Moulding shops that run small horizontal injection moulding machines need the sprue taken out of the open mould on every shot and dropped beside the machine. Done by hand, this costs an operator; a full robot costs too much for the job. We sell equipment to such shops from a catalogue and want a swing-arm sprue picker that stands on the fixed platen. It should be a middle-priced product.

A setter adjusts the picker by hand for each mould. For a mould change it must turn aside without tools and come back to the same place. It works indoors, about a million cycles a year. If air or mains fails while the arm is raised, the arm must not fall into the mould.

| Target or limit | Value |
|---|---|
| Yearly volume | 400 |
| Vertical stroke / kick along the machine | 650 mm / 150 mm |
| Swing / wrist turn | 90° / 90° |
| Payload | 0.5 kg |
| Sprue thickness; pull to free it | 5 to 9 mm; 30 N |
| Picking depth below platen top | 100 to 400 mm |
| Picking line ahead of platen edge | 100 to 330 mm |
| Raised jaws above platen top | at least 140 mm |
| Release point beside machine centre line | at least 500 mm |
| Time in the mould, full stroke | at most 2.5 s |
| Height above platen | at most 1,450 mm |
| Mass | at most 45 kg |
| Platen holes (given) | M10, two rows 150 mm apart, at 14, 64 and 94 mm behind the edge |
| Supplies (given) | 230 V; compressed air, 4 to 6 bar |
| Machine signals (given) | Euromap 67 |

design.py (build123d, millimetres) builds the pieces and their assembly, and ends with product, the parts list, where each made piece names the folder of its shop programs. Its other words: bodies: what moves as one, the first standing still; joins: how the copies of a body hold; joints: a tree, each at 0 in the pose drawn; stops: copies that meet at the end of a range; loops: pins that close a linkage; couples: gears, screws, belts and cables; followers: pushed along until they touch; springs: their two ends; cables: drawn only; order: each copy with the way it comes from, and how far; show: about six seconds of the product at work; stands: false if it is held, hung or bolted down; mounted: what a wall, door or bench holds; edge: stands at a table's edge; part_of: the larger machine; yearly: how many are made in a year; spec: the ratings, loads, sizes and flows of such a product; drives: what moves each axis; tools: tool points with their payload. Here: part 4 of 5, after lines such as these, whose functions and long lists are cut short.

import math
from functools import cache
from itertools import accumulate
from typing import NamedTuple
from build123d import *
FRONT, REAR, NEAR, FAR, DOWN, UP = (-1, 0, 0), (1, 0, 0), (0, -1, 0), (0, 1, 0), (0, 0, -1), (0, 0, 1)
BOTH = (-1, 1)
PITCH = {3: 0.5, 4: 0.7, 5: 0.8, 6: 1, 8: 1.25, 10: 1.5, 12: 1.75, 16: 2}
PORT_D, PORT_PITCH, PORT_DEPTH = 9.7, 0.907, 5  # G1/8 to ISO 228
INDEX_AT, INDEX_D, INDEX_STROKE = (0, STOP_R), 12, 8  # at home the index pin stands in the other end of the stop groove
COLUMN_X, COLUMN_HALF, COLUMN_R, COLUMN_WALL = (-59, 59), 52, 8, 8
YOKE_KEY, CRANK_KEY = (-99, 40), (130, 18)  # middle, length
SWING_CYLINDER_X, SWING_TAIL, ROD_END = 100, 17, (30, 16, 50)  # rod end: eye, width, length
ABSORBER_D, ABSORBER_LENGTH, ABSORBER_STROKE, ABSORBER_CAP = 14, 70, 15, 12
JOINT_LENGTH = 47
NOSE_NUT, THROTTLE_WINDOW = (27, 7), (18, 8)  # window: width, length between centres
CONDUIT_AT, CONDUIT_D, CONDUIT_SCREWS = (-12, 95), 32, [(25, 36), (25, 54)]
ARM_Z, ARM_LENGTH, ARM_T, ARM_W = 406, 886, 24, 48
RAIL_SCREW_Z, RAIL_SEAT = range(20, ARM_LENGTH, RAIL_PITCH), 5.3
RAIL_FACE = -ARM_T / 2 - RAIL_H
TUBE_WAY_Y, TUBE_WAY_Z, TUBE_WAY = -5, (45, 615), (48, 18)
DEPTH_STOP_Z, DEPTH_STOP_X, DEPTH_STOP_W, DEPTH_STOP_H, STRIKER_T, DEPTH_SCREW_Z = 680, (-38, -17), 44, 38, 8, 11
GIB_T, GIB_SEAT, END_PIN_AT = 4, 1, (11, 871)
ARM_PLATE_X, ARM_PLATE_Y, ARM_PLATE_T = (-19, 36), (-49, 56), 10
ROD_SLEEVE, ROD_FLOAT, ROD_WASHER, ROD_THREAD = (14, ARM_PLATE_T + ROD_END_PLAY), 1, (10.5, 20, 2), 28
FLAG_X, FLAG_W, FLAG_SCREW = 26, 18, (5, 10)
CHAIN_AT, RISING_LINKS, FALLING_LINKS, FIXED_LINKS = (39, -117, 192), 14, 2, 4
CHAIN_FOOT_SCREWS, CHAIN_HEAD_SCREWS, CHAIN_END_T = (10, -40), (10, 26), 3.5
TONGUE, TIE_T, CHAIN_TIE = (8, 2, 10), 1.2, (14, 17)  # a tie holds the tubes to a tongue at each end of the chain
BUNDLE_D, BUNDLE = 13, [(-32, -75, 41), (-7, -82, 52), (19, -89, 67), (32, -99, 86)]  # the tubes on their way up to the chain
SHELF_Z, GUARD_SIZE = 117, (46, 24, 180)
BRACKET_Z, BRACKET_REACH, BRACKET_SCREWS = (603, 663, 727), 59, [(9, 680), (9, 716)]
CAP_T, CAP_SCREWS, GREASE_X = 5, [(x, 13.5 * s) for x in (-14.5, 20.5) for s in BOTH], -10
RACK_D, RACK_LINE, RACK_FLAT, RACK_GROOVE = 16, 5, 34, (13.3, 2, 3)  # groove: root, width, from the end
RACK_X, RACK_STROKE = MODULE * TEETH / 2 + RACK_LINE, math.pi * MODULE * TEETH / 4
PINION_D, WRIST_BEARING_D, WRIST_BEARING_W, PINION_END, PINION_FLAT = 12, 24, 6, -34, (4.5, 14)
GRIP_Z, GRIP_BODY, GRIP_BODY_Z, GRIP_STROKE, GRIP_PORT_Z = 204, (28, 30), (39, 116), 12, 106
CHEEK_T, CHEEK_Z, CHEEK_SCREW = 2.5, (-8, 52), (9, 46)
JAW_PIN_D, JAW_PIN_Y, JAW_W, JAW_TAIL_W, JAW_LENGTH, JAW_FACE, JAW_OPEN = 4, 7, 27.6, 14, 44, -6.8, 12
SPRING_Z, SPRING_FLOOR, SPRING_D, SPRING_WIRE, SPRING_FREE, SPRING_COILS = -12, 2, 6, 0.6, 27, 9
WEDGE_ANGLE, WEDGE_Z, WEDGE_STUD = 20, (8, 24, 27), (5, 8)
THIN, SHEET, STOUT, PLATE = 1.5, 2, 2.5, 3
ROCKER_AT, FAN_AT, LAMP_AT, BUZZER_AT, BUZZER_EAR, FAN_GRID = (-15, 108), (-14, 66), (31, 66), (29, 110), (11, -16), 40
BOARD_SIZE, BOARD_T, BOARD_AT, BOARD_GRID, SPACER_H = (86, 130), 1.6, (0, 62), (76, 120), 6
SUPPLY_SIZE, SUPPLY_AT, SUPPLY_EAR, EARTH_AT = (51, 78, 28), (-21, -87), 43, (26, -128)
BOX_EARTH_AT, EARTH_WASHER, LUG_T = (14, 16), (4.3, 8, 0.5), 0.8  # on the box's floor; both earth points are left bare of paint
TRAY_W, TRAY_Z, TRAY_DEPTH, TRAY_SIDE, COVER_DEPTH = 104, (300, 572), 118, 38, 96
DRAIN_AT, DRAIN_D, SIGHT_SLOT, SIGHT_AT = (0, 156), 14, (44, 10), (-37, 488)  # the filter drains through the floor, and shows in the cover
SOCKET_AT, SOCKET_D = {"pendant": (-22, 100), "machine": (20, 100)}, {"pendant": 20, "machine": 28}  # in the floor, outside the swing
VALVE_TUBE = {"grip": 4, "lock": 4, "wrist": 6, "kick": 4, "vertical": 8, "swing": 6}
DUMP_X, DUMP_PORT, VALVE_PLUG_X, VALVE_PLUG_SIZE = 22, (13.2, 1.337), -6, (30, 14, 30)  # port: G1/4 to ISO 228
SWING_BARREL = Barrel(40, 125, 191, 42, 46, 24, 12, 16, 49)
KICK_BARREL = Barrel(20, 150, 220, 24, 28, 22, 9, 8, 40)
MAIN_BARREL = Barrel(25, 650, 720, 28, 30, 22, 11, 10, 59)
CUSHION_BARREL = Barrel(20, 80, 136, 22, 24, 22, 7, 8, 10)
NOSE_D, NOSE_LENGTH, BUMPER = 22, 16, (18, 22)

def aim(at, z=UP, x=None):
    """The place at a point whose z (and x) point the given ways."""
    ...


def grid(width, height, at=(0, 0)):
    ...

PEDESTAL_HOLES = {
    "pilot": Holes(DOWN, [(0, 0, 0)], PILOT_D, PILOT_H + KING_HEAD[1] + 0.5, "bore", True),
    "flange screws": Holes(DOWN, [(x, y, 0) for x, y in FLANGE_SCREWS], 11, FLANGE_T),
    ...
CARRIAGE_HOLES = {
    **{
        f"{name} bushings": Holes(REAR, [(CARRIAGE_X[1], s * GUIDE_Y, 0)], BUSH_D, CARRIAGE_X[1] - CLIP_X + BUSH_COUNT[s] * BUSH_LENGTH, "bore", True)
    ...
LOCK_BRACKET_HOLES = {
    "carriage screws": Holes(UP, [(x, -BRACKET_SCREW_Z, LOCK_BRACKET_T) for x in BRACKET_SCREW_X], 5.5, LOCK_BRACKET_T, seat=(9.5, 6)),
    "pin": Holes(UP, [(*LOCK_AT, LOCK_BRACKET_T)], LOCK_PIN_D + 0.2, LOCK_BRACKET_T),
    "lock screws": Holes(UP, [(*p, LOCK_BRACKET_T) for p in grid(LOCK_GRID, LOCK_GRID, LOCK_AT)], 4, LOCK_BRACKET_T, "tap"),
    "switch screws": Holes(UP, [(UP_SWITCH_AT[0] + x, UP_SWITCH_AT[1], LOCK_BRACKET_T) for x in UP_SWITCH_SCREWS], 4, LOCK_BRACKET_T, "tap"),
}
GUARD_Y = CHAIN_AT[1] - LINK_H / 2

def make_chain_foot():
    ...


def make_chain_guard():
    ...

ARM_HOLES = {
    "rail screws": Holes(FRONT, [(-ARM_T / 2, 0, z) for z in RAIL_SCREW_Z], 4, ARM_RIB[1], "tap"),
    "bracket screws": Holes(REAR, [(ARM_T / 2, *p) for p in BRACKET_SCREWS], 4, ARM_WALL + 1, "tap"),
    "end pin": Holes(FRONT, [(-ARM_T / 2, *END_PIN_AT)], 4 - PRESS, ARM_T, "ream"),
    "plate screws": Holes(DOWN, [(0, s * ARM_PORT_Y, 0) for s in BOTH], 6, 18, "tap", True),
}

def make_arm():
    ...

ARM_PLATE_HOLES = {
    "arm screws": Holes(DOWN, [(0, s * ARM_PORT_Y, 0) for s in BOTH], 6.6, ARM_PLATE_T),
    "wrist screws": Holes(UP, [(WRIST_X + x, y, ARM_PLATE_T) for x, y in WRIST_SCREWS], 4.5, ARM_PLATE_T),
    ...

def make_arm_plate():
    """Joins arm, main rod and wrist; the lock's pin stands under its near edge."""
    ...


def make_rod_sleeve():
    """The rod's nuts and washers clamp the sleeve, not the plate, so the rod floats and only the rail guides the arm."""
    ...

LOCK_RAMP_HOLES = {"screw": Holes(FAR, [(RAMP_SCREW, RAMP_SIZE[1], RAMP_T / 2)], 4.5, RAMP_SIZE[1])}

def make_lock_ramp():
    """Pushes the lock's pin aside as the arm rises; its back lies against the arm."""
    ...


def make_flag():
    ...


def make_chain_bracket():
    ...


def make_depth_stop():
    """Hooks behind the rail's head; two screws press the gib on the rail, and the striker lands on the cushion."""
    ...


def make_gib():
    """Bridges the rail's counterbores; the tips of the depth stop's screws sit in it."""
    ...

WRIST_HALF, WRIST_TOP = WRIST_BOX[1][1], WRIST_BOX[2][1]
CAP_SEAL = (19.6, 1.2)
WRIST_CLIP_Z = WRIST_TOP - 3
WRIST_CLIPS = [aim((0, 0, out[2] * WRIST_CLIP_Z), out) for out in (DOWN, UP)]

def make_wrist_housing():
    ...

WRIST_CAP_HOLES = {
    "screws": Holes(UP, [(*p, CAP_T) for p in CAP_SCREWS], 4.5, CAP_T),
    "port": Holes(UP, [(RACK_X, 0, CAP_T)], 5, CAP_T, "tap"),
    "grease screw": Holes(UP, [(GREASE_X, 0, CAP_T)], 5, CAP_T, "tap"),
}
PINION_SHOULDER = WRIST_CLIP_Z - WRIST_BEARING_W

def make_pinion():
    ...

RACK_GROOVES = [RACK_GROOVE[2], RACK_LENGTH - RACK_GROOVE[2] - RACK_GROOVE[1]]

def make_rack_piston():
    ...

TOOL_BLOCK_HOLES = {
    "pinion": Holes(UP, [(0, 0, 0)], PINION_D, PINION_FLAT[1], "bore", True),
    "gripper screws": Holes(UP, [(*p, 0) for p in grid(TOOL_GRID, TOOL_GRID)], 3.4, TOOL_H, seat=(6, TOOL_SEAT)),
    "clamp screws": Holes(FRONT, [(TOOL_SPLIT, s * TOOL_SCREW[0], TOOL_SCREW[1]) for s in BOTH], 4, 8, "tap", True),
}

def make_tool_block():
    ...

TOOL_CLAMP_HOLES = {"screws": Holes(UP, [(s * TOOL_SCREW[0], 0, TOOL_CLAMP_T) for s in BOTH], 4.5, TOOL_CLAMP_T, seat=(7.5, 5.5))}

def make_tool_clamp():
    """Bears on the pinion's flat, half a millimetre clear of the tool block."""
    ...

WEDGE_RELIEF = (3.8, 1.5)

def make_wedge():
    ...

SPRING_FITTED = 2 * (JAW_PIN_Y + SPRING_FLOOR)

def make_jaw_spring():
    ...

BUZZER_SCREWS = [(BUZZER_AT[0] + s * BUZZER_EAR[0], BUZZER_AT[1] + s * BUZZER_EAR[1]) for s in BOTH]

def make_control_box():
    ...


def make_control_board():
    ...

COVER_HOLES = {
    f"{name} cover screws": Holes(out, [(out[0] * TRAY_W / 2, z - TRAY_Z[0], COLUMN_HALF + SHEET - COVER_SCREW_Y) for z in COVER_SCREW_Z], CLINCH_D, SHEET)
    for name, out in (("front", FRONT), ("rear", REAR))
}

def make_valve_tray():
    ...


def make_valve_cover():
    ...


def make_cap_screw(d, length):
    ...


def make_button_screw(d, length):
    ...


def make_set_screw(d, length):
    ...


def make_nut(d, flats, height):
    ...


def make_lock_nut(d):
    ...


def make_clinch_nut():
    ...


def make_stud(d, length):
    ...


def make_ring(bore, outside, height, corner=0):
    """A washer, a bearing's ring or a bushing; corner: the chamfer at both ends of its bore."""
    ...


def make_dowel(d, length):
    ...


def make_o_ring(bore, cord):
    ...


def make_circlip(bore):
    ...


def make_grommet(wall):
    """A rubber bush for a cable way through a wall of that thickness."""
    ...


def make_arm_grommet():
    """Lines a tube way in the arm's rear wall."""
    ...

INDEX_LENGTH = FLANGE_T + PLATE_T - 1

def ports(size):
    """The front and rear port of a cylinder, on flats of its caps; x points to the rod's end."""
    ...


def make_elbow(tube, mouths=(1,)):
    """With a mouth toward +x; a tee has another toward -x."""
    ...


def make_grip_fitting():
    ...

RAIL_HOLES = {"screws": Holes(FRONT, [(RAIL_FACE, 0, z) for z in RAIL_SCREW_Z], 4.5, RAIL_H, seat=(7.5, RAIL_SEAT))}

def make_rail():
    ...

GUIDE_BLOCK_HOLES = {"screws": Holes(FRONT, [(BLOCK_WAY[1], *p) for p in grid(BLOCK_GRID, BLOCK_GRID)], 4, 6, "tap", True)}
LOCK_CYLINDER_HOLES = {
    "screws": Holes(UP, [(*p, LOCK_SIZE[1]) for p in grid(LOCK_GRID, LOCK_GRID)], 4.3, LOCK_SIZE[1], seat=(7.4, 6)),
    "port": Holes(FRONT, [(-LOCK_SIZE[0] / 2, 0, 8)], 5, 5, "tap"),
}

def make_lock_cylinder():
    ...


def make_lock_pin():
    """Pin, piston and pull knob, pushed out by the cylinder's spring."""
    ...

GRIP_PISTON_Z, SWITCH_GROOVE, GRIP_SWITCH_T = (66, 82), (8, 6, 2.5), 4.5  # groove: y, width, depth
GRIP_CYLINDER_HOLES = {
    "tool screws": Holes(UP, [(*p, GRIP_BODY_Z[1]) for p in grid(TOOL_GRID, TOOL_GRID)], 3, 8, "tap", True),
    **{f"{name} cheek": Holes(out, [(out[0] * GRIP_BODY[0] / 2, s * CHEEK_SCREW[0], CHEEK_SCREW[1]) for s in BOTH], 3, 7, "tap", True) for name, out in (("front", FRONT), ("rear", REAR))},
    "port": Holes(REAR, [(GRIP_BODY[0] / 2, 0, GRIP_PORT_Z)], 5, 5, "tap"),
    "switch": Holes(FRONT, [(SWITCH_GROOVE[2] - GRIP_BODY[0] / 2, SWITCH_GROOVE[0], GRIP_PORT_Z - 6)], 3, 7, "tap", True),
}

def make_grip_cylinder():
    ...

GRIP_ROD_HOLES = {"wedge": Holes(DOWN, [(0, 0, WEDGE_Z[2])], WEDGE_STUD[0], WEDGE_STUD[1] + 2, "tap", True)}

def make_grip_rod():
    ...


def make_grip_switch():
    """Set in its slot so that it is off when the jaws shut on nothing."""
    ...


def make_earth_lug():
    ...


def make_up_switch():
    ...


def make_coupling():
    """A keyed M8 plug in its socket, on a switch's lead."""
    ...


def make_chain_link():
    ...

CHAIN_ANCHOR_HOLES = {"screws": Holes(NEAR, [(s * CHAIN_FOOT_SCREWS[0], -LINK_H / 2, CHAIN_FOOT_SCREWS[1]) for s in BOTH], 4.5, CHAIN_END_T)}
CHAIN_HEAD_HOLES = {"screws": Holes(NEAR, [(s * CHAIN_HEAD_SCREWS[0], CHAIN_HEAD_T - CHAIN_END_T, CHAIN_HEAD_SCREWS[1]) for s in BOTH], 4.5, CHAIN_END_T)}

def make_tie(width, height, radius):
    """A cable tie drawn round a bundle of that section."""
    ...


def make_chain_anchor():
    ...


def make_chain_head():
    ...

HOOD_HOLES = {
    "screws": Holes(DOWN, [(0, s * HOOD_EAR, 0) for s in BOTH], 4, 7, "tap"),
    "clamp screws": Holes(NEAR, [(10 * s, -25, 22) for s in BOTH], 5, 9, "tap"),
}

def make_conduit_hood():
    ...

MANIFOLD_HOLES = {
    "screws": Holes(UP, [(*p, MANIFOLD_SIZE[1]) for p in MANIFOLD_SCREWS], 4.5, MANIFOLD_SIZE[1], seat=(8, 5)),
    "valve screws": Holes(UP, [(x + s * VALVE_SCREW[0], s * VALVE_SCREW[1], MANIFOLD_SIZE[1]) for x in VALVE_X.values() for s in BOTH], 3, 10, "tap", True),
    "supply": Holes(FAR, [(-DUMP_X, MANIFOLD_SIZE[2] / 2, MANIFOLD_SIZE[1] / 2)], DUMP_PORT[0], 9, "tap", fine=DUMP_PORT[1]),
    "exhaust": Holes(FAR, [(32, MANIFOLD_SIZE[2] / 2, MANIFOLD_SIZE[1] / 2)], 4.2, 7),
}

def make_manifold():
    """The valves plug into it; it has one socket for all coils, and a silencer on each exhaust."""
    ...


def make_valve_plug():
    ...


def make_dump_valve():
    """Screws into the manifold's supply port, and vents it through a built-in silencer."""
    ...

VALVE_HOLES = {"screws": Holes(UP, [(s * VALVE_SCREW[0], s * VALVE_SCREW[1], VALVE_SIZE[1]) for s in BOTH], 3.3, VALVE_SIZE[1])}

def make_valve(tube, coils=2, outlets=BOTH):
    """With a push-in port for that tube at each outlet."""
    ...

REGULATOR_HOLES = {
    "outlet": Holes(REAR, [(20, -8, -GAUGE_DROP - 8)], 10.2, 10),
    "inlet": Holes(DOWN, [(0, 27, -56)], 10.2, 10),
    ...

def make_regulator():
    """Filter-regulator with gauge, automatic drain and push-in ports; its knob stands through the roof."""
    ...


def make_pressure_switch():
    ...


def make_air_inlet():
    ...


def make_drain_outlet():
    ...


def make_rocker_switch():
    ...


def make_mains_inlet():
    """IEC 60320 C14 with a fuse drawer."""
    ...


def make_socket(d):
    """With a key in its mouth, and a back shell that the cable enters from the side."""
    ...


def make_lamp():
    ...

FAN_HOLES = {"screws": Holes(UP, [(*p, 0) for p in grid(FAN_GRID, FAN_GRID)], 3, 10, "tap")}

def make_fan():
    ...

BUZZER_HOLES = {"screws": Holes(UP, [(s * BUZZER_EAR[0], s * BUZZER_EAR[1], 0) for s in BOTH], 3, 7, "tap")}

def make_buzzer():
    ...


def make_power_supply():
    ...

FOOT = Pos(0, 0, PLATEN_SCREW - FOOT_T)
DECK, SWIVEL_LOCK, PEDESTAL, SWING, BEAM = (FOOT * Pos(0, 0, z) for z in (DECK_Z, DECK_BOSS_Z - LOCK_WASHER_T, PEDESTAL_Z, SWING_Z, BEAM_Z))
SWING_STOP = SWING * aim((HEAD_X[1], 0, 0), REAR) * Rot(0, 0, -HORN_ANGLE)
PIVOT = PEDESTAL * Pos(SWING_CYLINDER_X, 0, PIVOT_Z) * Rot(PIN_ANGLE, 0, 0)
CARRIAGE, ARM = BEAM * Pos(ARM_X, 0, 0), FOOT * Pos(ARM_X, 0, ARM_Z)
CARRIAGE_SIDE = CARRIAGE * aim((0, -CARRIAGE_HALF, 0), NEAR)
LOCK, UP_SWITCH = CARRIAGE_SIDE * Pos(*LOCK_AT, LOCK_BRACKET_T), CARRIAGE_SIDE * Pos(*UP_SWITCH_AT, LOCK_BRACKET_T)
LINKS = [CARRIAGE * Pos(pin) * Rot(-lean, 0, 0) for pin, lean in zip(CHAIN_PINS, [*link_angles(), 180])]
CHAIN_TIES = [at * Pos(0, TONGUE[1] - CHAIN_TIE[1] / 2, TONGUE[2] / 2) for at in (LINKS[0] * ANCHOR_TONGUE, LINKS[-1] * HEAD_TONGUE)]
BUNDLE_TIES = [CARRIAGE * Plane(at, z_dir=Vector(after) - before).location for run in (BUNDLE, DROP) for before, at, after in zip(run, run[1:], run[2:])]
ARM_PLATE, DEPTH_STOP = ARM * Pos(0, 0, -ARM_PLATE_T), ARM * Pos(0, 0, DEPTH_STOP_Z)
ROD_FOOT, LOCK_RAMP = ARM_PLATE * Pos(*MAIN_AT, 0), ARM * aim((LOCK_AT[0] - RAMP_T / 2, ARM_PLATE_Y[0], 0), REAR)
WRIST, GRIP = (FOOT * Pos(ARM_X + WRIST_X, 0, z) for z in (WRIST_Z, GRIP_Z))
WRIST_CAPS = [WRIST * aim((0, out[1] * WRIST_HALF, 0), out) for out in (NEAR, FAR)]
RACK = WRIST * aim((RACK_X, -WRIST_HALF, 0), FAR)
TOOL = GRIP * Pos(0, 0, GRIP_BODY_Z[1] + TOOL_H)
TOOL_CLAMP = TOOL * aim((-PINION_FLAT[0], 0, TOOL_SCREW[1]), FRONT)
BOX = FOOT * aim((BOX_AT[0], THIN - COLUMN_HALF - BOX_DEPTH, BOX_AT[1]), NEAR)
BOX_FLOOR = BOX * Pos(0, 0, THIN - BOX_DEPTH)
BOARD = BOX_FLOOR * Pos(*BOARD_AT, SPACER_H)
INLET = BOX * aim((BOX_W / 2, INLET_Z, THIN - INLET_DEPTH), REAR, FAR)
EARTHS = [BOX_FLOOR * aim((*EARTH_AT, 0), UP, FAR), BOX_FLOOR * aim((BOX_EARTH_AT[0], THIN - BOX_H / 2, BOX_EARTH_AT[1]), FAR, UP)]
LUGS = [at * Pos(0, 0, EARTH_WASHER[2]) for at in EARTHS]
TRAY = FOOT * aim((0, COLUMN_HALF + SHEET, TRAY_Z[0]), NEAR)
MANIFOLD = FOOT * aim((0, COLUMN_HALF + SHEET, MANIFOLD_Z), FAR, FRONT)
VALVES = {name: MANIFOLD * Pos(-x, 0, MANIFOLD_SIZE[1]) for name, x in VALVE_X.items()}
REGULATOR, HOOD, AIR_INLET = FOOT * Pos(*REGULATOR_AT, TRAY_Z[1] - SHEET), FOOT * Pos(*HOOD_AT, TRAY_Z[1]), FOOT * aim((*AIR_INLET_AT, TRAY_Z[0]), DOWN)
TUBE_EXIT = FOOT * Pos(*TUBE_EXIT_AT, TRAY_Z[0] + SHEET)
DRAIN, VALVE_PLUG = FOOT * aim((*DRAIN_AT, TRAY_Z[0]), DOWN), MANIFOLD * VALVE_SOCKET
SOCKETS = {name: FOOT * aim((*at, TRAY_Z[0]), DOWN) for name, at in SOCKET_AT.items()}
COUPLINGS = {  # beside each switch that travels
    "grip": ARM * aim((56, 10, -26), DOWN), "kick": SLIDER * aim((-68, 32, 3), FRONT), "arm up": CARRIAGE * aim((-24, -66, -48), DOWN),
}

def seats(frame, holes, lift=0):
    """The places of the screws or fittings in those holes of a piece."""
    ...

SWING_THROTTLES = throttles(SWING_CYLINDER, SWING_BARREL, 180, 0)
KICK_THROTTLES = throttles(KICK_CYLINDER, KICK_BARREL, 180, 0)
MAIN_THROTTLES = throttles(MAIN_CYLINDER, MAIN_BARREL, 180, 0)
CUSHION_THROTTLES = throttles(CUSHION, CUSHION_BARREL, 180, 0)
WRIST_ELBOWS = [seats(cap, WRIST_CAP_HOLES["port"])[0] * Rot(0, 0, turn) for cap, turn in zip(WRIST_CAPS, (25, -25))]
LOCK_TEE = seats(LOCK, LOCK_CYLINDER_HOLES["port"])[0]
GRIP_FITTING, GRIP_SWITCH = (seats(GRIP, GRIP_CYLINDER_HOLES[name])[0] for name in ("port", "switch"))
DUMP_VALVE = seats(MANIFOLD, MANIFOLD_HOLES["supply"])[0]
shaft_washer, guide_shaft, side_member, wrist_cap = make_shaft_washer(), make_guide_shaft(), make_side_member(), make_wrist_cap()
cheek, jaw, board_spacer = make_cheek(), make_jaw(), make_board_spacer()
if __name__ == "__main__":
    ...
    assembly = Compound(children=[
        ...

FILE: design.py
        *[at * make_cap_screw(5, 12) for at in seats(CARRIAGE_SIDE, LOCK_BRACKET_HOLES["carriage screws"])],  # Lock bracket screw
        LOCK * make_lock_cylinder(),  # Lock cylinder-1
        LOCK * make_lock_pin(),  # Lock pin-1
        *[at * make_cap_screw(4, 40) for at in seats(LOCK, LOCK_CYLINDER_HOLES["screws"])],  # Lock screw
        UP_SWITCH * make_up_switch(),  # Arm-up switch-1
        *[at * make_button_screw(4, 8) for at in seats(CARRIAGE_SIDE, LOCK_BRACKET_HOLES["switch screws"], SHEET)],  # Switch screw
        CARRIAGE_SIDE * make_chain_foot(),  # Chain foot-1
        *[at * make_cap_screw(5, 10) for at in seats(CARRIAGE, CARRIAGE_HOLES["chain foot"], STOUT)],  # Chain foot screw
        CARRIAGE * aim((CHAIN_AT[0], GUARD_Y, SHELF_Z), NEAR) * make_chain_guard(),  # Chain guard-1
        LINKS[0] * make_chain_anchor(),  # Chain anchor-1
        *[at * make_button_screw(4, 12) for at in seats(LINKS[0], CHAIN_ANCHOR_HOLES["screws"], SHEET)],  # Chain anchor screw
        *[at * Rot(0, 180, 0) * make_lock_nut(4) for at in seats(LINKS[0], CHAIN_ANCHOR_HOLES["screws"], -CHAIN_END_T)],  # Chain anchor nut
        *[at * make_chain_link() for at in LINKS[:-1]],  # Chain link
        LINKS[-1] * make_chain_head(),  # Chain head-1
        *[at * make_lock_nut(4) for at in seats(LINKS[-1], CHAIN_HEAD_HOLES["screws"])],  # Chain head nut
        *[at * make_stud(4, 12) for at in seats(LINKS[-1], CHAIN_HEAD_HOLES["screws"], -CHAIN_END_T - STOUT)],  # Chain head stud
        *[at * make_tie(*CHAIN_TIE, 3) for at in CHAIN_TIES],  # Chain tie
        *[at * make_tie(BUNDLE_D, BUNDLE_D, 6) for at in BUNDLE_TIES],  # Bundle tie
        *[at * make_coupling() for at in COUPLINGS.values()],  # Lead coupling
        ARM * make_arm(),  # Arm-1
        *[ARM * aim((ARM_T / 2, TUBE_WAY_Y, z), REAR, UP) * make_arm_grommet() for z in TUBE_WAY_Z],  # Arm grommet
        ARM * make_rail(),  # Rail-1
        *[at * make_cap_screw(4, 14) for at in seats(ARM, RAIL_HOLES["screws"])],  # Rail screw
        ARM * aim((0, STOUT - ARM_W / 2, BRACKET_Z[0]), NEAR) * make_chain_bracket(),  # Chain bracket-1
        *[at * make_button_screw(4, 8) for at in seats(ARM, ARM_HOLES["bracket screws"], STOUT)],  # Chain bracket screw
        DEPTH_STOP * make_depth_stop(),  # Depth stop-1
        DEPTH_STOP * aim((RAIL_FACE, 0, 0), FRONT) * make_gib(),  # Gib-1
        *[DEPTH_STOP * aim((RAIL_FACE - GIB_T + GIB_SEAT - 12, 0, s * DEPTH_SCREW_Z), FRONT) * make_cap_screw(6, 12) for s in BOTH],  # Depth stop screw
        ARM * aim((ARM_T / 2, *END_PIN_AT), FRONT) * make_dowel(4, 35),  # End pin-1
        ARM_PLATE * make_arm_plate(),  # Arm plate-1
        *[at * make_cap_screw(6, 25) for at in seats(ARM_PLATE, ARM_PLATE_HOLES["arm screws"])],  # Arm screw
        ROD_FOOT * make_rod_sleeve(),  # Rod sleeve-1
        *[ROD_FOOT * Pos(0, 0, z) * make_ring(*ROD_WASHER) for z in (ROD_SLEEVE[1], -ROD_WASHER[2])],  # Rod washer
        *[ROD_FOOT * Pos(0, 0, z) * make_nut(10, 16, 5) for z in (ROD_SLEEVE[1] + ROD_WASHER[2], -ROD_WASHER[2] - 5)],  # Main rod nut
        LOCK_RAMP * make_lock_ramp(),  # Lock ramp-1
        seats(LOCK_RAMP, LOCK_RAMP_HOLES["screw"])[0] * make_cap_screw(4, 30),  # Ramp screw-1
        ARM * Pos(FLAG_X, ARM_PLATE_Y[0], 0) * make_flag(),  # Flag-1
        *[at * make_cap_screw(3, 10) for at in seats(ARM_PLATE, ARM_PLATE_HOLES["flag screws"], SHEET)],  # Flag screw
        WRIST * make_wrist_housing(),  # Wrist housing-1
        *[at * make_cap_screw(4, 16) for at in seats(ARM_PLATE, ARM_PLATE_HOLES["wrist screws"])],  # Wrist screw
        RACK * make_rack_piston(),  # Rack piston-1
        *[RACK * Pos(0, 0, z + RACK_GROOVE[1] / 2) * make_o_ring(13, 1.5) for z in RACK_GROOVES],  # Piston seal
        *[cap * Pos(RACK_X, 0, -CAP_SEAL[1] / 2) * make_o_ring(16.5, 1.5) for cap in WRIST_CAPS],  # Cap seal
        *[cap * wrist_cap for cap in WRIST_CAPS],  # Wrist cap
        *[at * make_button_screw(4, 12) for cap in WRIST_CAPS for at in seats(cap, WRIST_CAP_HOLES["screws"])],  # Cap screw
        *[cap * Pos(GREASE_X, 0, 10) * make_set_screw(5, 10) for cap in WRIST_CAPS],  # Grease screw
        *[cap * Pos(GREASE_X, 0, CAP_T) * make_nut(5, 8, 2.7) for cap in WRIST_CAPS],  # Grease screw nut
        WRIST * make_pinion(),  # Pinion-1
        *[WRIST * Pos(0, 0, z) * make_ring(PINION_D, 15.8, WRIST_BEARING_W) for z in (-WRIST_CLIP_Z, PINION_SHOULDER)],  # Wrist bearing inner ring
        *[WRIST * Pos(0, 0, z) * make_ring(16, WRIST_BEARING_D, WRIST_BEARING_W) for z in (-WRIST_CLIP_Z, PINION_SHOULDER)],  # Wrist bearing outer ring
        *[WRIST * at * make_circlip(WRIST_BEARING_D) for at in WRIST_CLIPS],  # Wrist circlip
        TOOL * make_tool_block(),  # Tool block-1
        TOOL_CLAMP * make_tool_clamp(),  # Tool clamp-1
        *[at * make_cap_screw(4, 12) for at in seats(TOOL_CLAMP, TOOL_CLAMP_HOLES["screws"])],  # Tool clamp screw

        *[at * make_cap_screw(3, 10) for at in seats(TOOL, TOOL_BLOCK_HOLES["gripper screws"])],  # Gripper screw
        GRIP * make_grip_cylinder(),  # Grip cylinder-1
        GRIP * make_grip_rod(),  # Grip rod-1
        GRIP * make_wedge(),  # Wedge-1
        *[GRIP * aim((out[0] * GRIP_BODY[0] / 2, 0, 0), out, (0, out[0], 0)) * cheek for out in (FRONT, REAR)],  # Cheek
        *[at * make_button_screw(3, 8) for side in ("front cheek", "rear cheek") for at in seats(GRIP, GRIP_CYLINDER_HOLES[side], CHEEK_T)],  # Cheek screw
        *[GRIP * Rot(0, 0, turn) * Pos(0, JAW_PIN_Y, 0) * jaw for turn in (180, 0)],  # Jaw
        *[GRIP * aim((-17.5, s * JAW_PIN_Y, 0), REAR) * make_dowel(JAW_PIN_D, 35) for s in BOTH],  # Jaw pin
        GRIP * aim((0, -SPRING_FITTED / 2, SPRING_Z), FAR) * make_jaw_spring(),  # Jaw spring-1
        GRIP_SWITCH * make_grip_switch(),  # Grip switch-1
        GRIP_SWITCH * Pos(0, 0, GRIP_SWITCH_T) * make_button_screw(3, 10),  # Grip switch screw-1
        GRIP_FITTING * make_grip_fitting(),  # Grip fitting-1
        *[at * make_elbow(6) for at in WRIST_ELBOWS],  # Wrist elbow
        LOCK_TEE * make_elbow(4, BOTH),  # Lock tee-1
        BOX * make_control_box(),  # Control box-1
        *[at * make_cap_screw(5, 10) for at in seats(PEDESTAL, PEDESTAL_HOLES["box screws"], THIN)],  # Box screw
        BOX * Pos(*ROCKER_AT, THIN) * make_rocker_switch(),  # Rocker switch-1
        BOX * Pos(*FAN_AT, 0) * make_fan(),  # Fan-1
        BOX * Pos(*BUZZER_AT, 0) * make_buzzer(),  # Buzzer-1
        *[BOX * Pos(*p, THIN) * make_button_screw(3, 8) for p in grid(FAN_GRID, FAN_GRID, FAN_AT)],  # Fan screw
        *[BOX * Pos(*p, THIN) * make_button_screw(3, 8) for p in BUZZER_SCREWS],  # Buzzer screw
        BOX * Pos(*LAMP_AT, THIN) * make_lamp(),  # Alarm lamp-1
        BOX * Pos(*LAMP_AT, -4) * make_nut(16, 19, 4),  # Lamp nut-1
        INLET * make_mains_inlet(),  # Mains inlet-1
        BOX_FLOOR * Pos(*SUPPLY_AT, 0) * make_power_supply(),  # Power supply-1
        *[at * make_button_screw(3, 8) for at in seats(PEDESTAL, PEDESTAL_HOLES["supply screws"], 1)],  # Supply screw
        *[at * make_ring(*EARTH_WASHER) for at in EARTHS],  # Earth washer
        *[at * make_earth_lug() for at in LUGS],  # Earth lug
        LUGS[0] * Pos(0, 0, LUG_T) * make_button_screw(4, 8),  # Earth screw-1
        EARTHS[1] * Pos(0, 0, -THIN) * make_stud(4, 10),  # Earth stud-1
        LUGS[1] * Pos(0, 0, LUG_T) * make_lock_nut(4),  # Earth nut-1
        *[at * board_spacer for at in seats(PEDESTAL, PEDESTAL_HOLES["board spacers"])],  # Board spacer
        BOARD * make_control_board(),  # Control board-1
        *[BOARD * Pos(*p, BOARD_T) * make_button_screw(3, 5) for p in grid(*BOARD_GRID)],  # Board screw
        *[at * make_grommet(COLUMN_WALL) for ways in ("near cable ways", "far cable ways") for at in seats(PEDESTAL, PEDESTAL_HOLES[ways])],  # Wall grommet
        TRAY * make_valve_tray(),  # Valve tray-1
        *[at * make_button_screw(5, 10) for at in seats(PEDESTAL, PEDESTAL_HOLES["tray screws"], SHEET)],  # Tray screw
        *[at * Rot(180, 0, 0) * make_clinch_nut() for side in COVER_HOLES.values() for at in seats(TRAY, side, -SHEET)],  # Cover nut
        TUBE_EXIT * make_grommet(SHEET),  # Tray grommet-1
        MANIFOLD * make_manifold(),  # Manifold-1
        *[at * make_cap_screw(4, 25) for at in seats(MANIFOLD, MANIFOLD_HOLES["screws"])],  # Manifold screw
        VALVE_PLUG * make_valve_plug(),  # Valve plug-1
        DUMP_VALVE * make_dump_valve(),  # Dump valve-1
        VALVES["grip"] * make_valve(VALVE_TUBE["grip"], coils=1, outlets=[1]),  # Grip valve-1
        VALVES["lock"] * make_valve(VALVE_TUBE["lock"], coils=1, outlets=[1]),  # Lock valve-1
        VALVES["wrist"] * make_valve(VALVE_TUBE["wrist"]),  # Wrist valve-1
        VALVES["kick"] * make_valve(VALVE_TUBE["kick"]),  # Kick valve-1
        VALVES["vertical"] * make_valve(VALVE_TUBE["vertical"]),  # Vertical valve-1
        VALVES["swing"] * make_valve(VALVE_TUBE["swing"]),  # Swing valve-1
        *[at * make_cap_screw(3, 35) for station in VALVES.values() for at in seats(station, VALVE_HOLES["screws"])],  # Valve screw
        REGULATOR * make_regulator(),  # Filter regulator-1
        REGULATOR * Pos(0, 0, SHEET) * make_nut(30, 36, 6),  # Regulator nut-1
        seats(REGULATOR, REGULATOR_HOLES["switch"])[0] * make_pressure_switch(),  # Pressure switch-1
        AIR_INLET * make_air_inlet(),  # Air inlet-1
        AIR_INLET * Pos(0, 0, -SHEET - 4) * make_nut(20, 23, 4),  # Air inlet nut-1
        DRAIN * make_drain_outlet(),  # Drain outlet-1
        DRAIN * Pos(0, 0, -SHEET - 4) * make_nut(DRAIN_D, 17, 4),  # Drain nut-1
        SOCKETS["pendant"] * make_socket(SOCKET_D["pendant"]),  # Socket-1
        SOCKETS["pendant"] * Pos(0, 0, -SHEET - 4) * make_nut(SOCKET_D["pendant"], 23, 4),  # Socket nut-1
        SOCKETS["machine"] * make_socket(SOCKET_D["machine"]),  # Machine socket-1
        SOCKETS["machine"] * Pos(0, 0, -SHEET - 4) * make_nut(SOCKET_D["machine"], 32, 4),  # Machine socket nut-1
        HOOD * make_conduit_hood(),  # Conduit hood-1
        *[at * make_button_screw(4, 8) for at in seats(HOOD, HOOD_HOLES["screws"], SHEET)],  # Hood screw
        *[at * make_button_screw(5, 8) for at in seats(HOOD, HOOD_HOLES["clamp screws"])],  # Hood clamp screw
        FOOT * aim((0, COLUMN_HALF + TRAY_DEPTH, TRAY_Z[0]), FAR, FRONT) * make_valve_cover(),  # Valve cover-1
        *[at * make_button_screw(4, 6) for side in COVER_HOLES.values() for at in seats(TRAY, side, THIN)],  # Cover screw
    ])


# ---------------------------------------------------------------- Pieces

WHITE, BLACK, BRIGHT, NICKEL, PLASTIC = "#eef1f2 paint", "blackened steel", "anodised aluminium", "nickel", "black plastic"
CAST, BILLET, PROFILE, STEEL, MILD, PANEL = "aluminium A356", "aluminium 6061-T6", "aluminium 6063-T6", "steel C45", "mild steel S235", "steel DC01"
ALLOY = "alloy steel 42CrMo4"  # bar, quenched and tempered as sold


def thread(d, pitch, start, end, male=True):
    start, end = (p if isinstance(p, Vector) else Vector(0, 0, p) for p in (start, end))
    return {"male": male, "d": d, "pitch": pitch, "from": list(start), "to": list(end)}


def tapped(table):
    return [thread(h.d, h.pitch, Vector(p), Vector(p) - Vector(h.out) * h.depth, False) for h in table.values() if h.kind == "tap" for p in h.at]


def made(name, material, finish, **more):
    return {name: {"folder": name.lower().replace(" ", "_"), "material": material, "finish": finish, **more}}


def unit(name, grams, finish, material="steel", threads=(), **more):
    return {"bought": name, "grams": grams, "finish": finish, "material": material, **({"threads": threads} if threads else {}), **more}


def panel_nut(d, pitch, height, grams, finish=NICKEL, material="brass"):
    return unit(f"panel nut M{d}x{pitch}", grams, finish, material, [thread(d, pitch, 0, height, False)])


def cylinder(role, size, kind, grams, rod_thread, tube, nose=False):
    """A cylinder with its rod, and the speed controller for its ports."""
    name, (d, pitch, length) = f"air cylinder {size.bore} x {size.stroke}, {kind}", rod_thread
    threads = [thread(PORT_D, PORT_PITCH, at.position, at.position - (PORT_DEPTH, 0, 0), False) for at in ports(size)]
    throttle = f"{role.lower()} speed controller, G1/8 elbow for {tube} mm tube"
    return {
        f"{role} cylinder": unit(name, grams[0], BRIGHT, "aluminium", threads + [thread(NOSE_D, 1.5, 0, NOSE_LENGTH)] * nose),
        f"{role} rod": unit(name, grams[1], "chrome", threads=[thread(d, pitch, size.rod_out - length, size.rod_out)]),
        f"{role} needle": unit(throttle, 16, NICKEL, "brass", [thread(PORT_D, PORT_PITCH, 0, 0.6 - PORT_DEPTH)]),
        f"{role} throttle": unit(throttle, 5, PLASTIC, "PBT"),
    }


def valve(role, kind, grams):
    return {f"{role.title()} valve": unit(f"{kind} plug-in solenoid valve 24 V 1 W for {VALVE_TUBE[role]} mm tube", grams, "light grey plastic", "aluminium")}


SCREWS = {
    "ISO4762 M3x10": ["Flag screw", "Gripper screw"],
    "ISO4762 M3x35": ["Valve screw"],
    "ISO4762 M4x10": ["Block screw"],
    "ISO4762 M4x12": ["Tool clamp screw"],
    "ISO4762 M4x14": ["Rail screw"],
    "ISO4762 M4x16": ["Wrist screw"],
    "ISO4762 M4x25": ["Manifold screw"],
    "ISO4762 M4x30": ["Ramp screw"],
    "ISO4762 M4x40": ["Lock screw"],
    "ISO4762 M5x10": ["Chain foot screw", "Box screw"],
    "ISO4762 M5x12": ["Conduit bracket screw", "Lock bracket screw"],
    "ISO4762 M5x16": ["Side screw"],
    "ISO4762 M6x12": ["Depth stop screw"],
    "ISO4762 M6x25": ["Arm screw"],
    "ISO4762 M8x25": ["Swing stop screw"],
    "ISO4762 M8x30": ["Crank screw"],
    "ISO4762 M10x22": ["Flange screw"],
    "ISO4762 M10x35": ["Yoke screw"],
    "ISO10642 M10x25": ["Shaft screw"],
    "ISO10642 M10x30": ["End plate screw"],
    "ISO7380 M3x8": ["Fan screw"],
    "ISO7380 M3x10": ["Grip switch screw"],
    "ISO4026 M5x10": ["Cushion screw"],
    "ISO4026 M8x40": ["Swivel stop screw"],
}
BRIGHT_PARTS = {
    "ISO7380 M3x5": ["Board screw"],
    "ISO7380 M3x8": ["Cheek screw", "Supply screw", "Buzzer screw"],
    "ISO7380 M4x6": ["Cover screw"],
    "ISO7380 M4x8": ["Chain bracket screw", "Earth screw", "Hood screw", "Switch screw"],
    "ISO7380 M4x12": ["Cap screw", "Chain anchor screw"],
    "ISO7380 M5x8": ["Hood clamp screw"],
    "ISO7380 M5x10": ["Tray screw"],
    "ISO4026 M5x10": ["Grease screw"],
    "ISO10511 M4": ["Chain anchor nut", "Chain head nut", "Earth nut"],
    "ISO7040 M12": ["Crank pin nut"],
    "CLINCH M4": ["Cover nut"],
    "STUD M4x10": ["Earth stud"],
    "STUD M4x12": ["Chain head stud"],
    "ISO4035 M5": ["Grease screw nut"],
    "ISO4035 M8": ["Kick rod nut"],
    "ISO4035 M10x1.25": ["Main rod nut"],
    "ISO4035 M12x1.25": ["Swing rod nut"],
    "ISO4035 M14x1.5": ["Absorber nut"],
    "ISO7089 M10": ["Pivot washer", "Rod washer"],
    "ISO7089 M16": ["Swivel washer"],
}
GROUND_PARTS = {
    "ISO2338 4x35": ["Jaw pin", "End pin"],
    "ISO2338 6x16": ["King pin dowel"],
    "BEARING 6205": ["Swing bearing inner ring", "Swing bearing outer ring"],
    "BEARING 6901": ["Wrist bearing inner ring", "Wrist bearing outer ring"],
}
RATCHET, EYE, ABSORBER = "ratchet clamping lever with M16 x 50 stud", "rod end PHS12, M12x1.25", "shock absorber M14x1.5, 15 stroke, spring return"
LOCK_UNIT, GRIP_UNIT = "compact air cylinder 20 x 12, extended by a 50 N spring, with pull knob", "square air cylinder 20 x 12, single acting, spring return, magnetic piston"
CHAIN, INDEX_UNIT = "drag chain 16 x 28, pitch 33, with end brackets", "spring index plunger M12, pin 8, with rest position"
MANIFOLD_UNIT = "plug-in valve manifold, six stations, with silencers and latching 15-pole plug"
CHECK_UNIT = "speed controller with pilot-operated check valve, G1/8 elbow for 8 mm tube, pilot port for 4 mm tube"
pieces = {
    **made("Foot", "cast iron", WHITE),
    **made("Swivel plate", MILD, BLACK),
    **made("King pin", STEEL, BLACK),
    **made("Stop nut", STEEL, "zinc steel"),
    **made("Pedestal", CAST, WHITE),
    **made("Swing shaft", ALLOY, BLACK),
    **made("Shaft spacer", STEEL, BLACK),
    **made("Shaft washer", STEEL, BLACK),
    **made("Crank", CAST, WHITE),
    **made("Pin spacer", STEEL, BLACK),
    **made("Swing stop", BILLET, WHITE),
    **made("Yoke", CAST, WHITE),
    **made("Guide shaft", "hardened shaft steel", "chrome"),
    **made("End plate", BILLET, WHITE),
    **made("Side member", PROFILE, BRIGHT),
    **made("Kick stop", BILLET, BRIGHT),
    **made("Kick slider", BILLET, BRIGHT),
    **made("Carriage", BILLET, WHITE),
    **made("Conduit bracket", PANEL, "zinc steel"),
    **made("Lock bracket", MILD, NICKEL),
    **made("Chain foot", PANEL, WHITE),
    **made("Chain guard", PANEL, WHITE),
    **made("Arm", PROFILE, BRIGHT),
    **made("Chain bracket", PANEL, WHITE),
    **made("Depth stop", "aluminium 7075-T6", BRIGHT),
    **made("Gib", MILD, "zinc steel"),
    **made("Arm plate", MILD, BLACK, threads=tapped(ARM_PLATE_HOLES)),
    **made("Rod sleeve", STEEL, BLACK),
    **made("Lock ramp", MILD, BLACK),
    **made("Flag", PANEL, "zinc steel"),
    **made("Wrist housing", BILLET, "#8a8880 anodised aluminium"),
    **made("Wrist cap", BILLET, "#8a8880 anodised aluminium"),
    **made("Rack piston", "stainless steel 303", "stainless steel"),
    **made("Pinion", ALLOY, BLACK),
    **made("Tool block", BILLET, "#8a8880 anodised aluminium"),
    **made("Tool clamp", BILLET, "#8a8880 anodised aluminium"),
    **made("Wedge", STEEL, BLACK, threads=[thread(WEDGE_STUD[0], PITCH[WEDGE_STUD[0]], WEDGE_Z[2] + WEDGE_RELIEF[1], WEDGE_Z[2] + WEDGE_STUD[1])]),
    **made("Cheek", PANEL, NICKEL),
    **made("Jaw", STEEL, NICKEL),
    **made("Jaw spring", "spring steel", "steel"),
    **made("Control box", PANEL, WHITE),
    **made("Control board", "FR4", "green plastic"),
    **made("Valve tray", PANEL, WHITE),
    **made("Valve cover", PANEL, WHITE),
    **{name: {"bought": size, "finish": BLACK} for size, names in SCREWS.items() for name in names},
    **{name: {"bought": size, "finish": "zinc steel"} for size, names in BRIGHT_PARTS.items() for name in names},
    **{name: {"bought": size} for size, names in GROUND_PARTS.items() for name in names},
    "Platen screw": {"bought": "ISO4762 M10x30", "finish": BLACK, "hosted": True},
    **cylinder("Swing", SWING_BARREL, "magnetic piston, cushioned at both ends, tail eye", (620, 330), (12, 1.25, 30), 6),
    **cylinder("Kick", KICK_BARREL, "double acting, magnetic piston", (200, 90), (8, 1.25, 20), 4, nose=True),
    **cylinder("Main", MAIN_BARREL, "double acting", (380, 470), (10, 1.25, ROD_THREAD), 8, nose=True),
    **cylinder("Cushion", CUSHION_BARREL, "held out by air", (90, 50), (8, 1.25, 10), 4),
    "Check needle": unit(CHECK_UNIT, 25, NICKEL, "brass", [thread(PORT_D, PORT_PITCH, 0, 0.6 - PORT_DEPTH)]),
    "Check throttle": unit(CHECK_UNIT, 8, PLASTIC, "PBT"),
    "Cushion cap": unit("polyurethane striker cap 18 x 22, M8", 7, "#27308f plastic", "PU", [thread(8, 1.25, 0, CUSHION_BARREL.rod_out + 1, False)]),
    "Lock cylinder": unit(LOCK_UNIT, 95, BRIGHT, "aluminium", tapped(LOCK_CYLINDER_HOLES)),
    "Lock pin": unit(LOCK_UNIT, 80, BLACK),
    "Grip cylinder": unit(GRIP_UNIT, 135, "#8f9695 anodised aluminium", "aluminium", tapped(GRIP_CYLINDER_HOLES)),
    "Grip rod": unit(GRIP_UNIT, 35, "chrome", threads=tapped(GRIP_ROD_HOLES)),
    "Swivel screw": unit(RATCHET, 150, BLACK, threads=[thread(16, 2, 0, 50)]),
    "Ratchet lever": unit(RATCHET, 300, "chrome"),
    "Index": unit(INDEX_UNIT, 18, BLACK, threads=[thread(INDEX_D, PITCH[INDEX_D], 0, -INDEX_LENGTH)]),
    "Index pin": unit(INDEX_UNIT, 22, BLACK),
    "Nose nut": unit("cylinder nose nut M22x1.5", 14, "zinc steel", threads=[thread(NOSE_D, 1.5, 0, NOSE_NUT[1], False)]),
    "Crank pin": unit("socket cap screw M12 x 70, class 12.9, threaded to the head", 72, BLACK, threads=[thread(12, PITCH[12], 0, -70)]),
    "Crank pin washer": unit("heavy washer DIN 7349 13 x 30 x 6", 27, "zinc steel"),
    "Clamp lever": unit("adjustable clamp lever M8 x 32", 70, "black paint", "zinc", [thread(8, 1.25, 0, -32)]),
    "Rod end": unit(EYE, 85, "zinc steel", threads=[thread(12, 1.25, -ROD_END[2], 24 - ROD_END[2], False)]),
    "Rod end ball": unit(EYE, 25, "chrome"),
    "Pivot screw": unit("shoulder screw ISO 7379 12 x 16, M10", 40, BLACK, threads=[thread(10, 1.5, 0, -16)]),
    "Floating joint": unit("floating joint M8", 80, "zinc steel", threads=[thread(8, 1.25, 0, -13), thread(8, 1.25, JOINT_LENGTH, JOINT_LENGTH - 12, False)]),
    "Absorber": unit(ABSORBER, 60, BLACK, threads=[thread(ABSORBER_D, 1.5, 0, -ABSORBER_LENGTH)]),
    "Absorber plunger": unit(ABSORBER, 12, BLACK),
    "Yoke key": unit(f"parallel key DIN 6885 A 8 x 7 x {YOKE_KEY[1]}", 17, "steel"),
    "Crank key": unit(f"parallel key DIN 6885 A 8 x 7 x {CRANK_KEY[1]}", 7, "steel"),
    "Ball bushing": unit("linear ball bushing LM20UU", 87, "steel"),
    "Bushing circlip": unit("circlip DIN 472 32 x 1.2", 2, BLACK, "spring steel", flexible=True),
    "Swing circlip": unit("circlip DIN 472 52 x 2", 9, BLACK, "spring steel", flexible=True),
    "Wrist circlip": unit("circlip DIN 472 24 x 1.2", 1.4, BLACK, "spring steel", flexible=True),
    "Rail": unit("profile rail, size 15 low, 860 long", 1075, "steel"),
    "Guide block": unit("linear ball guide block, size 15 low", 150, "steel", threads=tapped(GUIDE_BLOCK_HOLES)),
    "Piston seal": {"bought": "ORING 13x1.5", "material": "rubber NBR"},
    "Cap seal": {"bought": "ORING 16.5x1.5", "material": "rubber NBR"},
    "Chain anchor": unit(CHAIN, 14, "#2b2c30 plastic", "PA6-GF30"),
    "Chain link": unit(CHAIN, 11, "#2b2c30 plastic", "PA6-GF30"),
    "Chain head": unit(CHAIN, 8, "#2b2c30 plastic", "PA6-GF30"),
    "Main tie": unit("cable tie 7 x 200", 1.5, PLASTIC, "PA6", flexible=True),
    "Chain tie": unit("cable tie 4.8 x 120", 0.6, PLASTIC, "PA6", flexible=True),
    "Bundle tie": unit("cable tie 4.8 x 100", 0.5, PLASTIC, "PA6", flexible=True),
    "Kick tie": unit("cable tie 7 x 150", 1.2, PLASTIC, "PA6", flexible=True),
    "Conduit gland": unit("conduit fitting M32x1.5", 20, PLASTIC, "PA6", [thread(CONDUIT_D, 1.5, 0, -12)]),
    "Gland nut": panel_nut(CONDUIT_D, 1.5, 7, 5, PLASTIC, "PA6"),
    "Conduit hood": unit("flanged conduit clamp 32", 45, "black paint", "aluminium", tapped(HOOD_HOLES)),
    "Wrist elbow": unit("push-in throttle elbow M5 for 6 mm tube", 6, PLASTIC, "brass", [thread(5, 0.8, 0, -4)]),
    "Lock tee": unit("push-in tee M5 for 4 mm tube", 7, PLASTIC, "brass", [thread(5, 0.8, 0, -4)]),
    "Grip fitting": unit("push-in fitting M5 for 4 mm tube", 4, NICKEL, "brass", [thread(5, 0.8, 0, -4)]),
    "Manifold": unit(MANIFOLD_UNIT, 350, BRIGHT, "aluminium", tapped(MANIFOLD_HOLES)),
    "Valve plug": unit(MANIFOLD_UNIT, 20, PLASTIC, "PBT"),
    "Dump valve": unit("3/2 soft-start and dump solenoid valve G1/4, 24 V 1 W", 80, "light grey plastic", "aluminium", [thread(*DUMP_PORT, 0, -8)]),
    **valve("grip", "3/2 normally closed, check valve in its supply,", 80),
    **valve("lock", "3/2 normally closed", 75),
    **valve("wrist", "5/3 exhaust-centre", 110),
    **valve("kick", "5/3 exhaust-centre", 110),
    **valve("vertical", "5/3 closed-centre", 110),
    **valve("swing", "5/3 closed-centre", 110),
    "Filter regulator": unit("filter-regulator 1/4, 0.5 to 8.5 bar, with gauge and automatic drain", 300, PLASTIC, "aluminium", [*tapped(REGULATOR_HOLES), thread(30, 1.5, 0, 10)]),
    "Regulator nut": panel_nut(30, 1.5, 6, 6, "zinc steel", "aluminium"),
    "Pressure switch": unit("pressure switch G1/8, set to 3.2 bar, 24 V", 45, NICKEL, "brass", [thread(PORT_D, PORT_PITCH, 0, -6)]),
    "Air inlet": unit("bulkhead push-in union for 10 mm tube", 45, NICKEL, "brass", [thread(20, 1, 0, -18)]),
    "Air inlet nut": panel_nut(20, 1, 4, 5),
    "Drain outlet": unit("bulkhead push-in union for 6 mm tube", 20, NICKEL, "brass", [thread(DRAIN_D, 1, 0, -14)]),
    "Drain nut": panel_nut(DRAIN_D, 1, 4, 3),
    "Reed switch": unit("cylinder reed switch 24 V", 3, PLASTIC, "PA6"),
    "Swing band": unit("switch band for a 40 cylinder", 4, "stainless steel", "stainless steel 304", flexible=True),
    "Kick band": unit("switch band for a 20 cylinder", 3, "stainless steel", "stainless steel 304", flexible=True),
    "Grip switch": unit("reed switch 24 V for a 6 mm groove", 2, PLASTIC, "PA6"),
    "Arm-up switch": unit("square inductive proximity switch with lug, PNP, 24 V, 5 mm", 25, PLASTIC, "PBT"),
    "Lead coupling": unit("inline plug and socket M8, 3 poles, keyed", 6, PLASTIC, "PA6"),
    "Rocker switch": unit("rocker switch, two poles, 250 V 16 A", 14, PLASTIC, "PA6 V0"),
    "Mains inlet": unit("mains inlet IEC C14 250 V with 1 A fuse", 16, PLASTIC, "PA6 V0"),
    "Power supply": unit("enclosed power supply 230 V to 24 V 25 W", 200, "zinc steel"),
    "Fan": unit("fan 50 x 10, 24 V 1.5 W", 20, PLASTIC, "PBT", tapped(FAN_HOLES)),
    "Buzzer": unit("buzzer 24 V 0.3 W", 10, PLASTIC, "ABS", tapped(BUZZER_HOLES)),
    "Alarm lamp": unit("LED panel lamp 16, amber, 24 V 0.4 W", 10, "#d9781c plastic", "PC", [thread(16, 1, 0, -20)]),
    "Lamp nut": panel_nut(16, 1, 4, 3),
    "Socket": unit("circular panel socket M20, 12 poles, keyed", 26, NICKEL, "zinc", [thread(SOCKET_D["pendant"], 1, 0, -11)]),
    "Socket nut": panel_nut(SOCKET_D["pendant"], 1, 4, 5),
    "Machine socket": unit("circular panel socket M28, 24 poles, keyed", 50, NICKEL, "zinc", [thread(SOCKET_D["machine"], 1, 0, -11)]),
    "Machine socket nut": panel_nut(SOCKET_D["machine"], 1, 4, 9),
    "Earth washer": unit("serrated lock washer DIN 6798 A 4.3", 0.2, "zinc steel", "spring steel"),
    "Earth lug": unit("ring terminal M4", 1, "brass", "brass"),
    "Board spacer": unit("hexagon spacer M3 x 6, male and female", 1.2, "brass", "brass", [thread(3, 0.5, 0, -6), thread(3, 0.5, SPACER_H, 1, False)]),
    "Wall grommet": unit("grommet 25 for an 8 mm wall", 3, "black rubber", "rubber"),
    "Arm grommet": unit("oval grommet 48 x 18 for a 4 mm wall", 2, "black rubber", "rubber"),
    "Tray grommet": unit("grommet 25 for a 2 mm wall", 2, "black rubber", "rubber"),
}

# ---------------------------------------------------------------- Order of assembly, and the body that each copy moves with

# Cylinder noses, the pin spacer, the main rod's nuts, and all screws on moving links that have no lock nut, go in with medium threadlocker.
# Swivel, rack, wedge and lock ramp are greased.
bodies = {"foot": []}


def each(name, last, first=1):
    return [f"{name}-{n}" for n in range(first, last + 1)]


def put(way, travel=40, **onto):
    """One step: copies, listed by their body, come from one side (or by a path, or are laid in place)."""
    names = []
    for body, copies in onto.items():
        copies = [copies] if isinstance(copies, str) else copies
        bodies.setdefault(body.replace("_", " "), []).extend(copies)
        names += copies
    how = {"in_place": way} if isinstance(way, str) else {"path": way} if isinstance(way, list) else {"from": way, "travel": travel} if way else {}
    return {"put": names, **how}


def group(name, way, travel, *steps):
    """Steps done aside, and the step that brings their result in."""
    return [{"group": name, "steps": list(steps)}, {"put": [f"@{name}"], "from": way, "travel": travel}]


def toward(frame, way=UP):
    return tuple((frame * Pos(*way)).position - frame.position)


def fit_throttles(role, body, places):
    return [put(toward(at), 20, **{body: [f"{role} needle-{n}", f"{role} throttle-{n}"]}) for n, at in enumerate(places, 1)]


def link_body(index):
    return f"link {index + 1}" if index >= FIXED_LINKS else "carriage"  # the lowest links are hinged too, but never bend


wrist_steps = group(
    "wrist", DOWN, 40,
    put(None, arm="Wrist housing-1"),
    # The piston goes in with its near seal only, and is pushed through until its far groove shows, so that no seal crosses the pinion's window
    *group("rack piston", NEAR, 70, put(None, rack="Rack piston-1"), put(NEAR, rack="Piston seal-1")),
    put(FAR, rack="Piston seal-2") | {"aside": dict.fromkeys(("Rack piston-1", "Piston seal-1"), [0, 2 * WRIST_HALF - CAP_SEAL[1] - RACK_GROOVES[1], 0])},
    *group("pinion", DOWN, 50, put(None, hand="Pinion-1"), put(DOWN, hand="Wrist bearing inner ring-1", arm="Wrist bearing outer ring-1")),
    put(DOWN, arm="Wrist circlip-1"),
    put(UP, hand="Wrist bearing inner ring-2", arm="Wrist bearing outer ring-2"),
    put(UP, arm="Wrist circlip-2"),
    *(put(out, arm=copies) for n, out in ((1, NEAR), (2, FAR)) for copies in (f"Cap seal-{n}", f"Wrist cap-{n}", each("Cap screw", 4 * n, 4 * n - 3), f"Wrist elbow-{n}")),
    *(put(out, arm=f"{name}-{n}") for n, out in ((1, NEAR), (2, FAR)) for name in ("Grease screw", "Grease screw nut")),
)
arm_steps = group(
    "arm", DOWN, ARM_LENGTH,
    put(None, arm="Arm-1"),
    put(REAR, arm=each("Arm grommet", 2)),
    put(FRONT, arm="Rail-1"),
    put(FRONT, arm=each("Rail screw", len(RAIL_SCREW_Z))),
    put(DOWN, arm="Arm plate-1"),
    put(DOWN, arm=each("Arm screw", 2)),
    put(UP, arm=["Flag-1", "Lock ramp-1"]),
    put(UP, arm=[*each("Flag screw", 2), "Ramp screw-1"]),
    *wrist_steps,
    put(UP, arm=each("Wrist screw", 4)),
)
order = [
    put(None, foot="Foot-1"),
    put(UP, foot="King pin dowel-1"),
    put(UP, pedestal="Swivel plate-1"),
    put(UP, foot="King pin-1"),
    put([[0, 0, -20], [120, 0, 0]], foot="Swivel washer-1"),
    put([[0, 0, -54], [130, 0, 0]], swivel_screw="Swivel screw-1", ratchet="Ratchet lever-1"),
    put(UP, pedestal="Pedestal-1"),
    put(UP, pedestal=each("Flange screw", 4)),
    put(UP, pedestal="Swivel stop screw-1"),
    put(UP, pedestal="Stop nut-1"),
    put(UP, pedestal="Index-1", index_pin="Index pin-1"),
    put(FRONT, pedestal="Swing circlip-1"),
    put(REAR, pedestal="Swing circlip-2"),
    *group(
        "swing shaft", FRONT, 230,
        put(None, beam="Swing shaft-1"),
        put(REAR, 210, beam="Swing bearing inner ring-1", pedestal="Swing bearing outer ring-1"),
        put(DOWN, beam="Yoke key-1"),
    ),
    put(REAR, 90, beam="Swing bearing inner ring-2", pedestal="Swing bearing outer ring-2"),
    put(REAR, 70, beam="Shaft spacer-1"),
    put(REAR, 70, pedestal="Swing stop-1"),
    put(REAR, pedestal=each("Swing stop screw", 3)),
    put(DOWN, beam="Crank key-1"),
    put(REAR, pedestal="Pivot washer-1"),
    *group(
        "swing cylinder", REAR, 80,
        put(None, swing_cylinder="Swing cylinder-1", swing_rod="Swing rod-1"),
        put(toward(PIVOT), swing_rod="Swing rod nut-1"),
        put(toward(PIVOT), swing_rod="Rod end-1", crank_pin="Rod end ball-1"),
        *fit_throttles("Swing", "swing cylinder", SWING_THROTTLES),
        put(FRONT, swing_cylinder=each("Reed switch", 2)),
        put("tied", swing_cylinder=each("Swing band", 2)),
        put(FRONT, 70, crank_pin="Crank pin-1"),
        put(REAR, 60, crank_pin="Pin spacer-1"),
    ),
    put(REAR, pedestal="Pivot screw-1"),
    put(REAR, beam="Crank-1"),
    put(REAR, beam="Shaft washer-2"),
    put(REAR, beam="Shaft screw-2"),
    put(NEAR, beam="Crank screw-1"),
    put(REAR, crank_pin="Crank pin washer-1"),
    put(REAR, crank_pin="Crank pin nut-1"),
    put(toward(SWING_STOP, FAR), 80, pedestal="Absorber-4", swing_plunger="Absorber plunger-4"),
    put(toward(SWING_STOP, FAR), pedestal="Absorber nut-4"),
    put(FRONT, 80, beam="Yoke-1"),
    put(FRONT, beam="Shaft washer-1"),
    put(FRONT, beam="Shaft screw-1"),
    put(FRONT, beam=each("Guide shaft", 2)),
    put(REAR, 55, beam=each("Yoke screw", 2)),
    *group(
        "kick stop", FRONT, 674,
        put(None, kick_stop="Kick stop-1"),
        put(FRONT, 80, kick_stop="Absorber-2", kick_plunger="Absorber plunger-2"),
        put(REAR, 50, kick_stop="Absorber nut-2"),
        put(UP, kick_stop="Clamp lever-2"),
    ),
    *group(
        "carriage", FRONT, 574,
        put(None, carriage="Carriage-1"),
        put(REAR, 100, carriage=["Ball bushing-1", "Ball bushing-3"]),
        put(REAR, 60, carriage="Ball bushing-2"),
        put(REAR, carriage=each("Bushing circlip", 2)),
        put(REAR, 80, carriage=each("Guide block", 2)),
        put(FRONT, carriage=each("Block screw", 8)),
        put(FRONT, carriage="Floating joint-1"),
        put(UP, 230, carriage="Main cylinder-1", arm="Main rod-1"),
        *fit_throttles("Check", "carriage", MAIN_THROTTLES[:1]),
        *fit_throttles("Main", "carriage", MAIN_THROTTLES[1:]),
        put(DOWN, 80, carriage="Nose nut-1"),
        *(put(DOWN, arm=copy) for copy in ("Main rod nut-1", "Rod washer-1", "Rod sleeve-1")),
        put(DOWN, 50, carriage="Absorber-3", rise_plunger="Absorber plunger-3"),
        put(DOWN, 55, carriage="Absorber nut-3"),
        put(UP, 150, carriage="Cushion cylinder-1", cushion_rod="Cushion rod-1"),
        put(NEAR, carriage="Cushion screw-1"),
        put(UP, cushion_rod="Cushion cap-1"),
        *fit_throttles("Cushion", "carriage", CUSHION_THROTTLES),
        *arm_steps,
        *(put([[0, 0, -drop], [0, 40, 0]], arm=copy) for copy, drop in (("Rod washer-2", 10), ("Main rod nut-2", 8))),
    ),
    *group(
        "kick slider", FRONT, 454,
        put(None, slider="Kick slider-1"),
        put(REAR, slider="Absorber-1", return_plunger="Absorber plunger-1"),
        put(REAR, 70, slider="Absorber nut-1"),
        put(FRONT, 50, slider="Kick cylinder-1", carriage="Kick rod-1"),
        put(REAR, carriage="Kick rod nut-1"),
        put(UP, slider=["Clamp lever-1", "Clamp lever-3"]),
        *fit_throttles("Kick", "slider", KICK_THROTTLES),
        put(FAR, slider="Reed switch-3"),
        put("tied", slider=["Kick band-1", *each("Kick tie", 2)]),
    ),
    put(FRONT, beam="End plate-1"),
    put(FRONT, beam=each("End plate screw", 2)),
    *group(
        "conduit bracket", UP, 700,
        put(None, carriage="Conduit bracket-1"),
        put(UP, carriage="Conduit gland-1"),
        put(DOWN, carriage="Gland nut-1"),
    ),
    put(UP, carriage=each("Conduit bracket screw", 2)),
    *group("depth stop", UP, 230, put(None, depth_stop="Depth stop-1"), put(UP, depth_stop="Gib-1"), put(FRONT, depth_stop=each("Depth stop screw", 2))),
    put(FRONT, arm="End pin-1"),
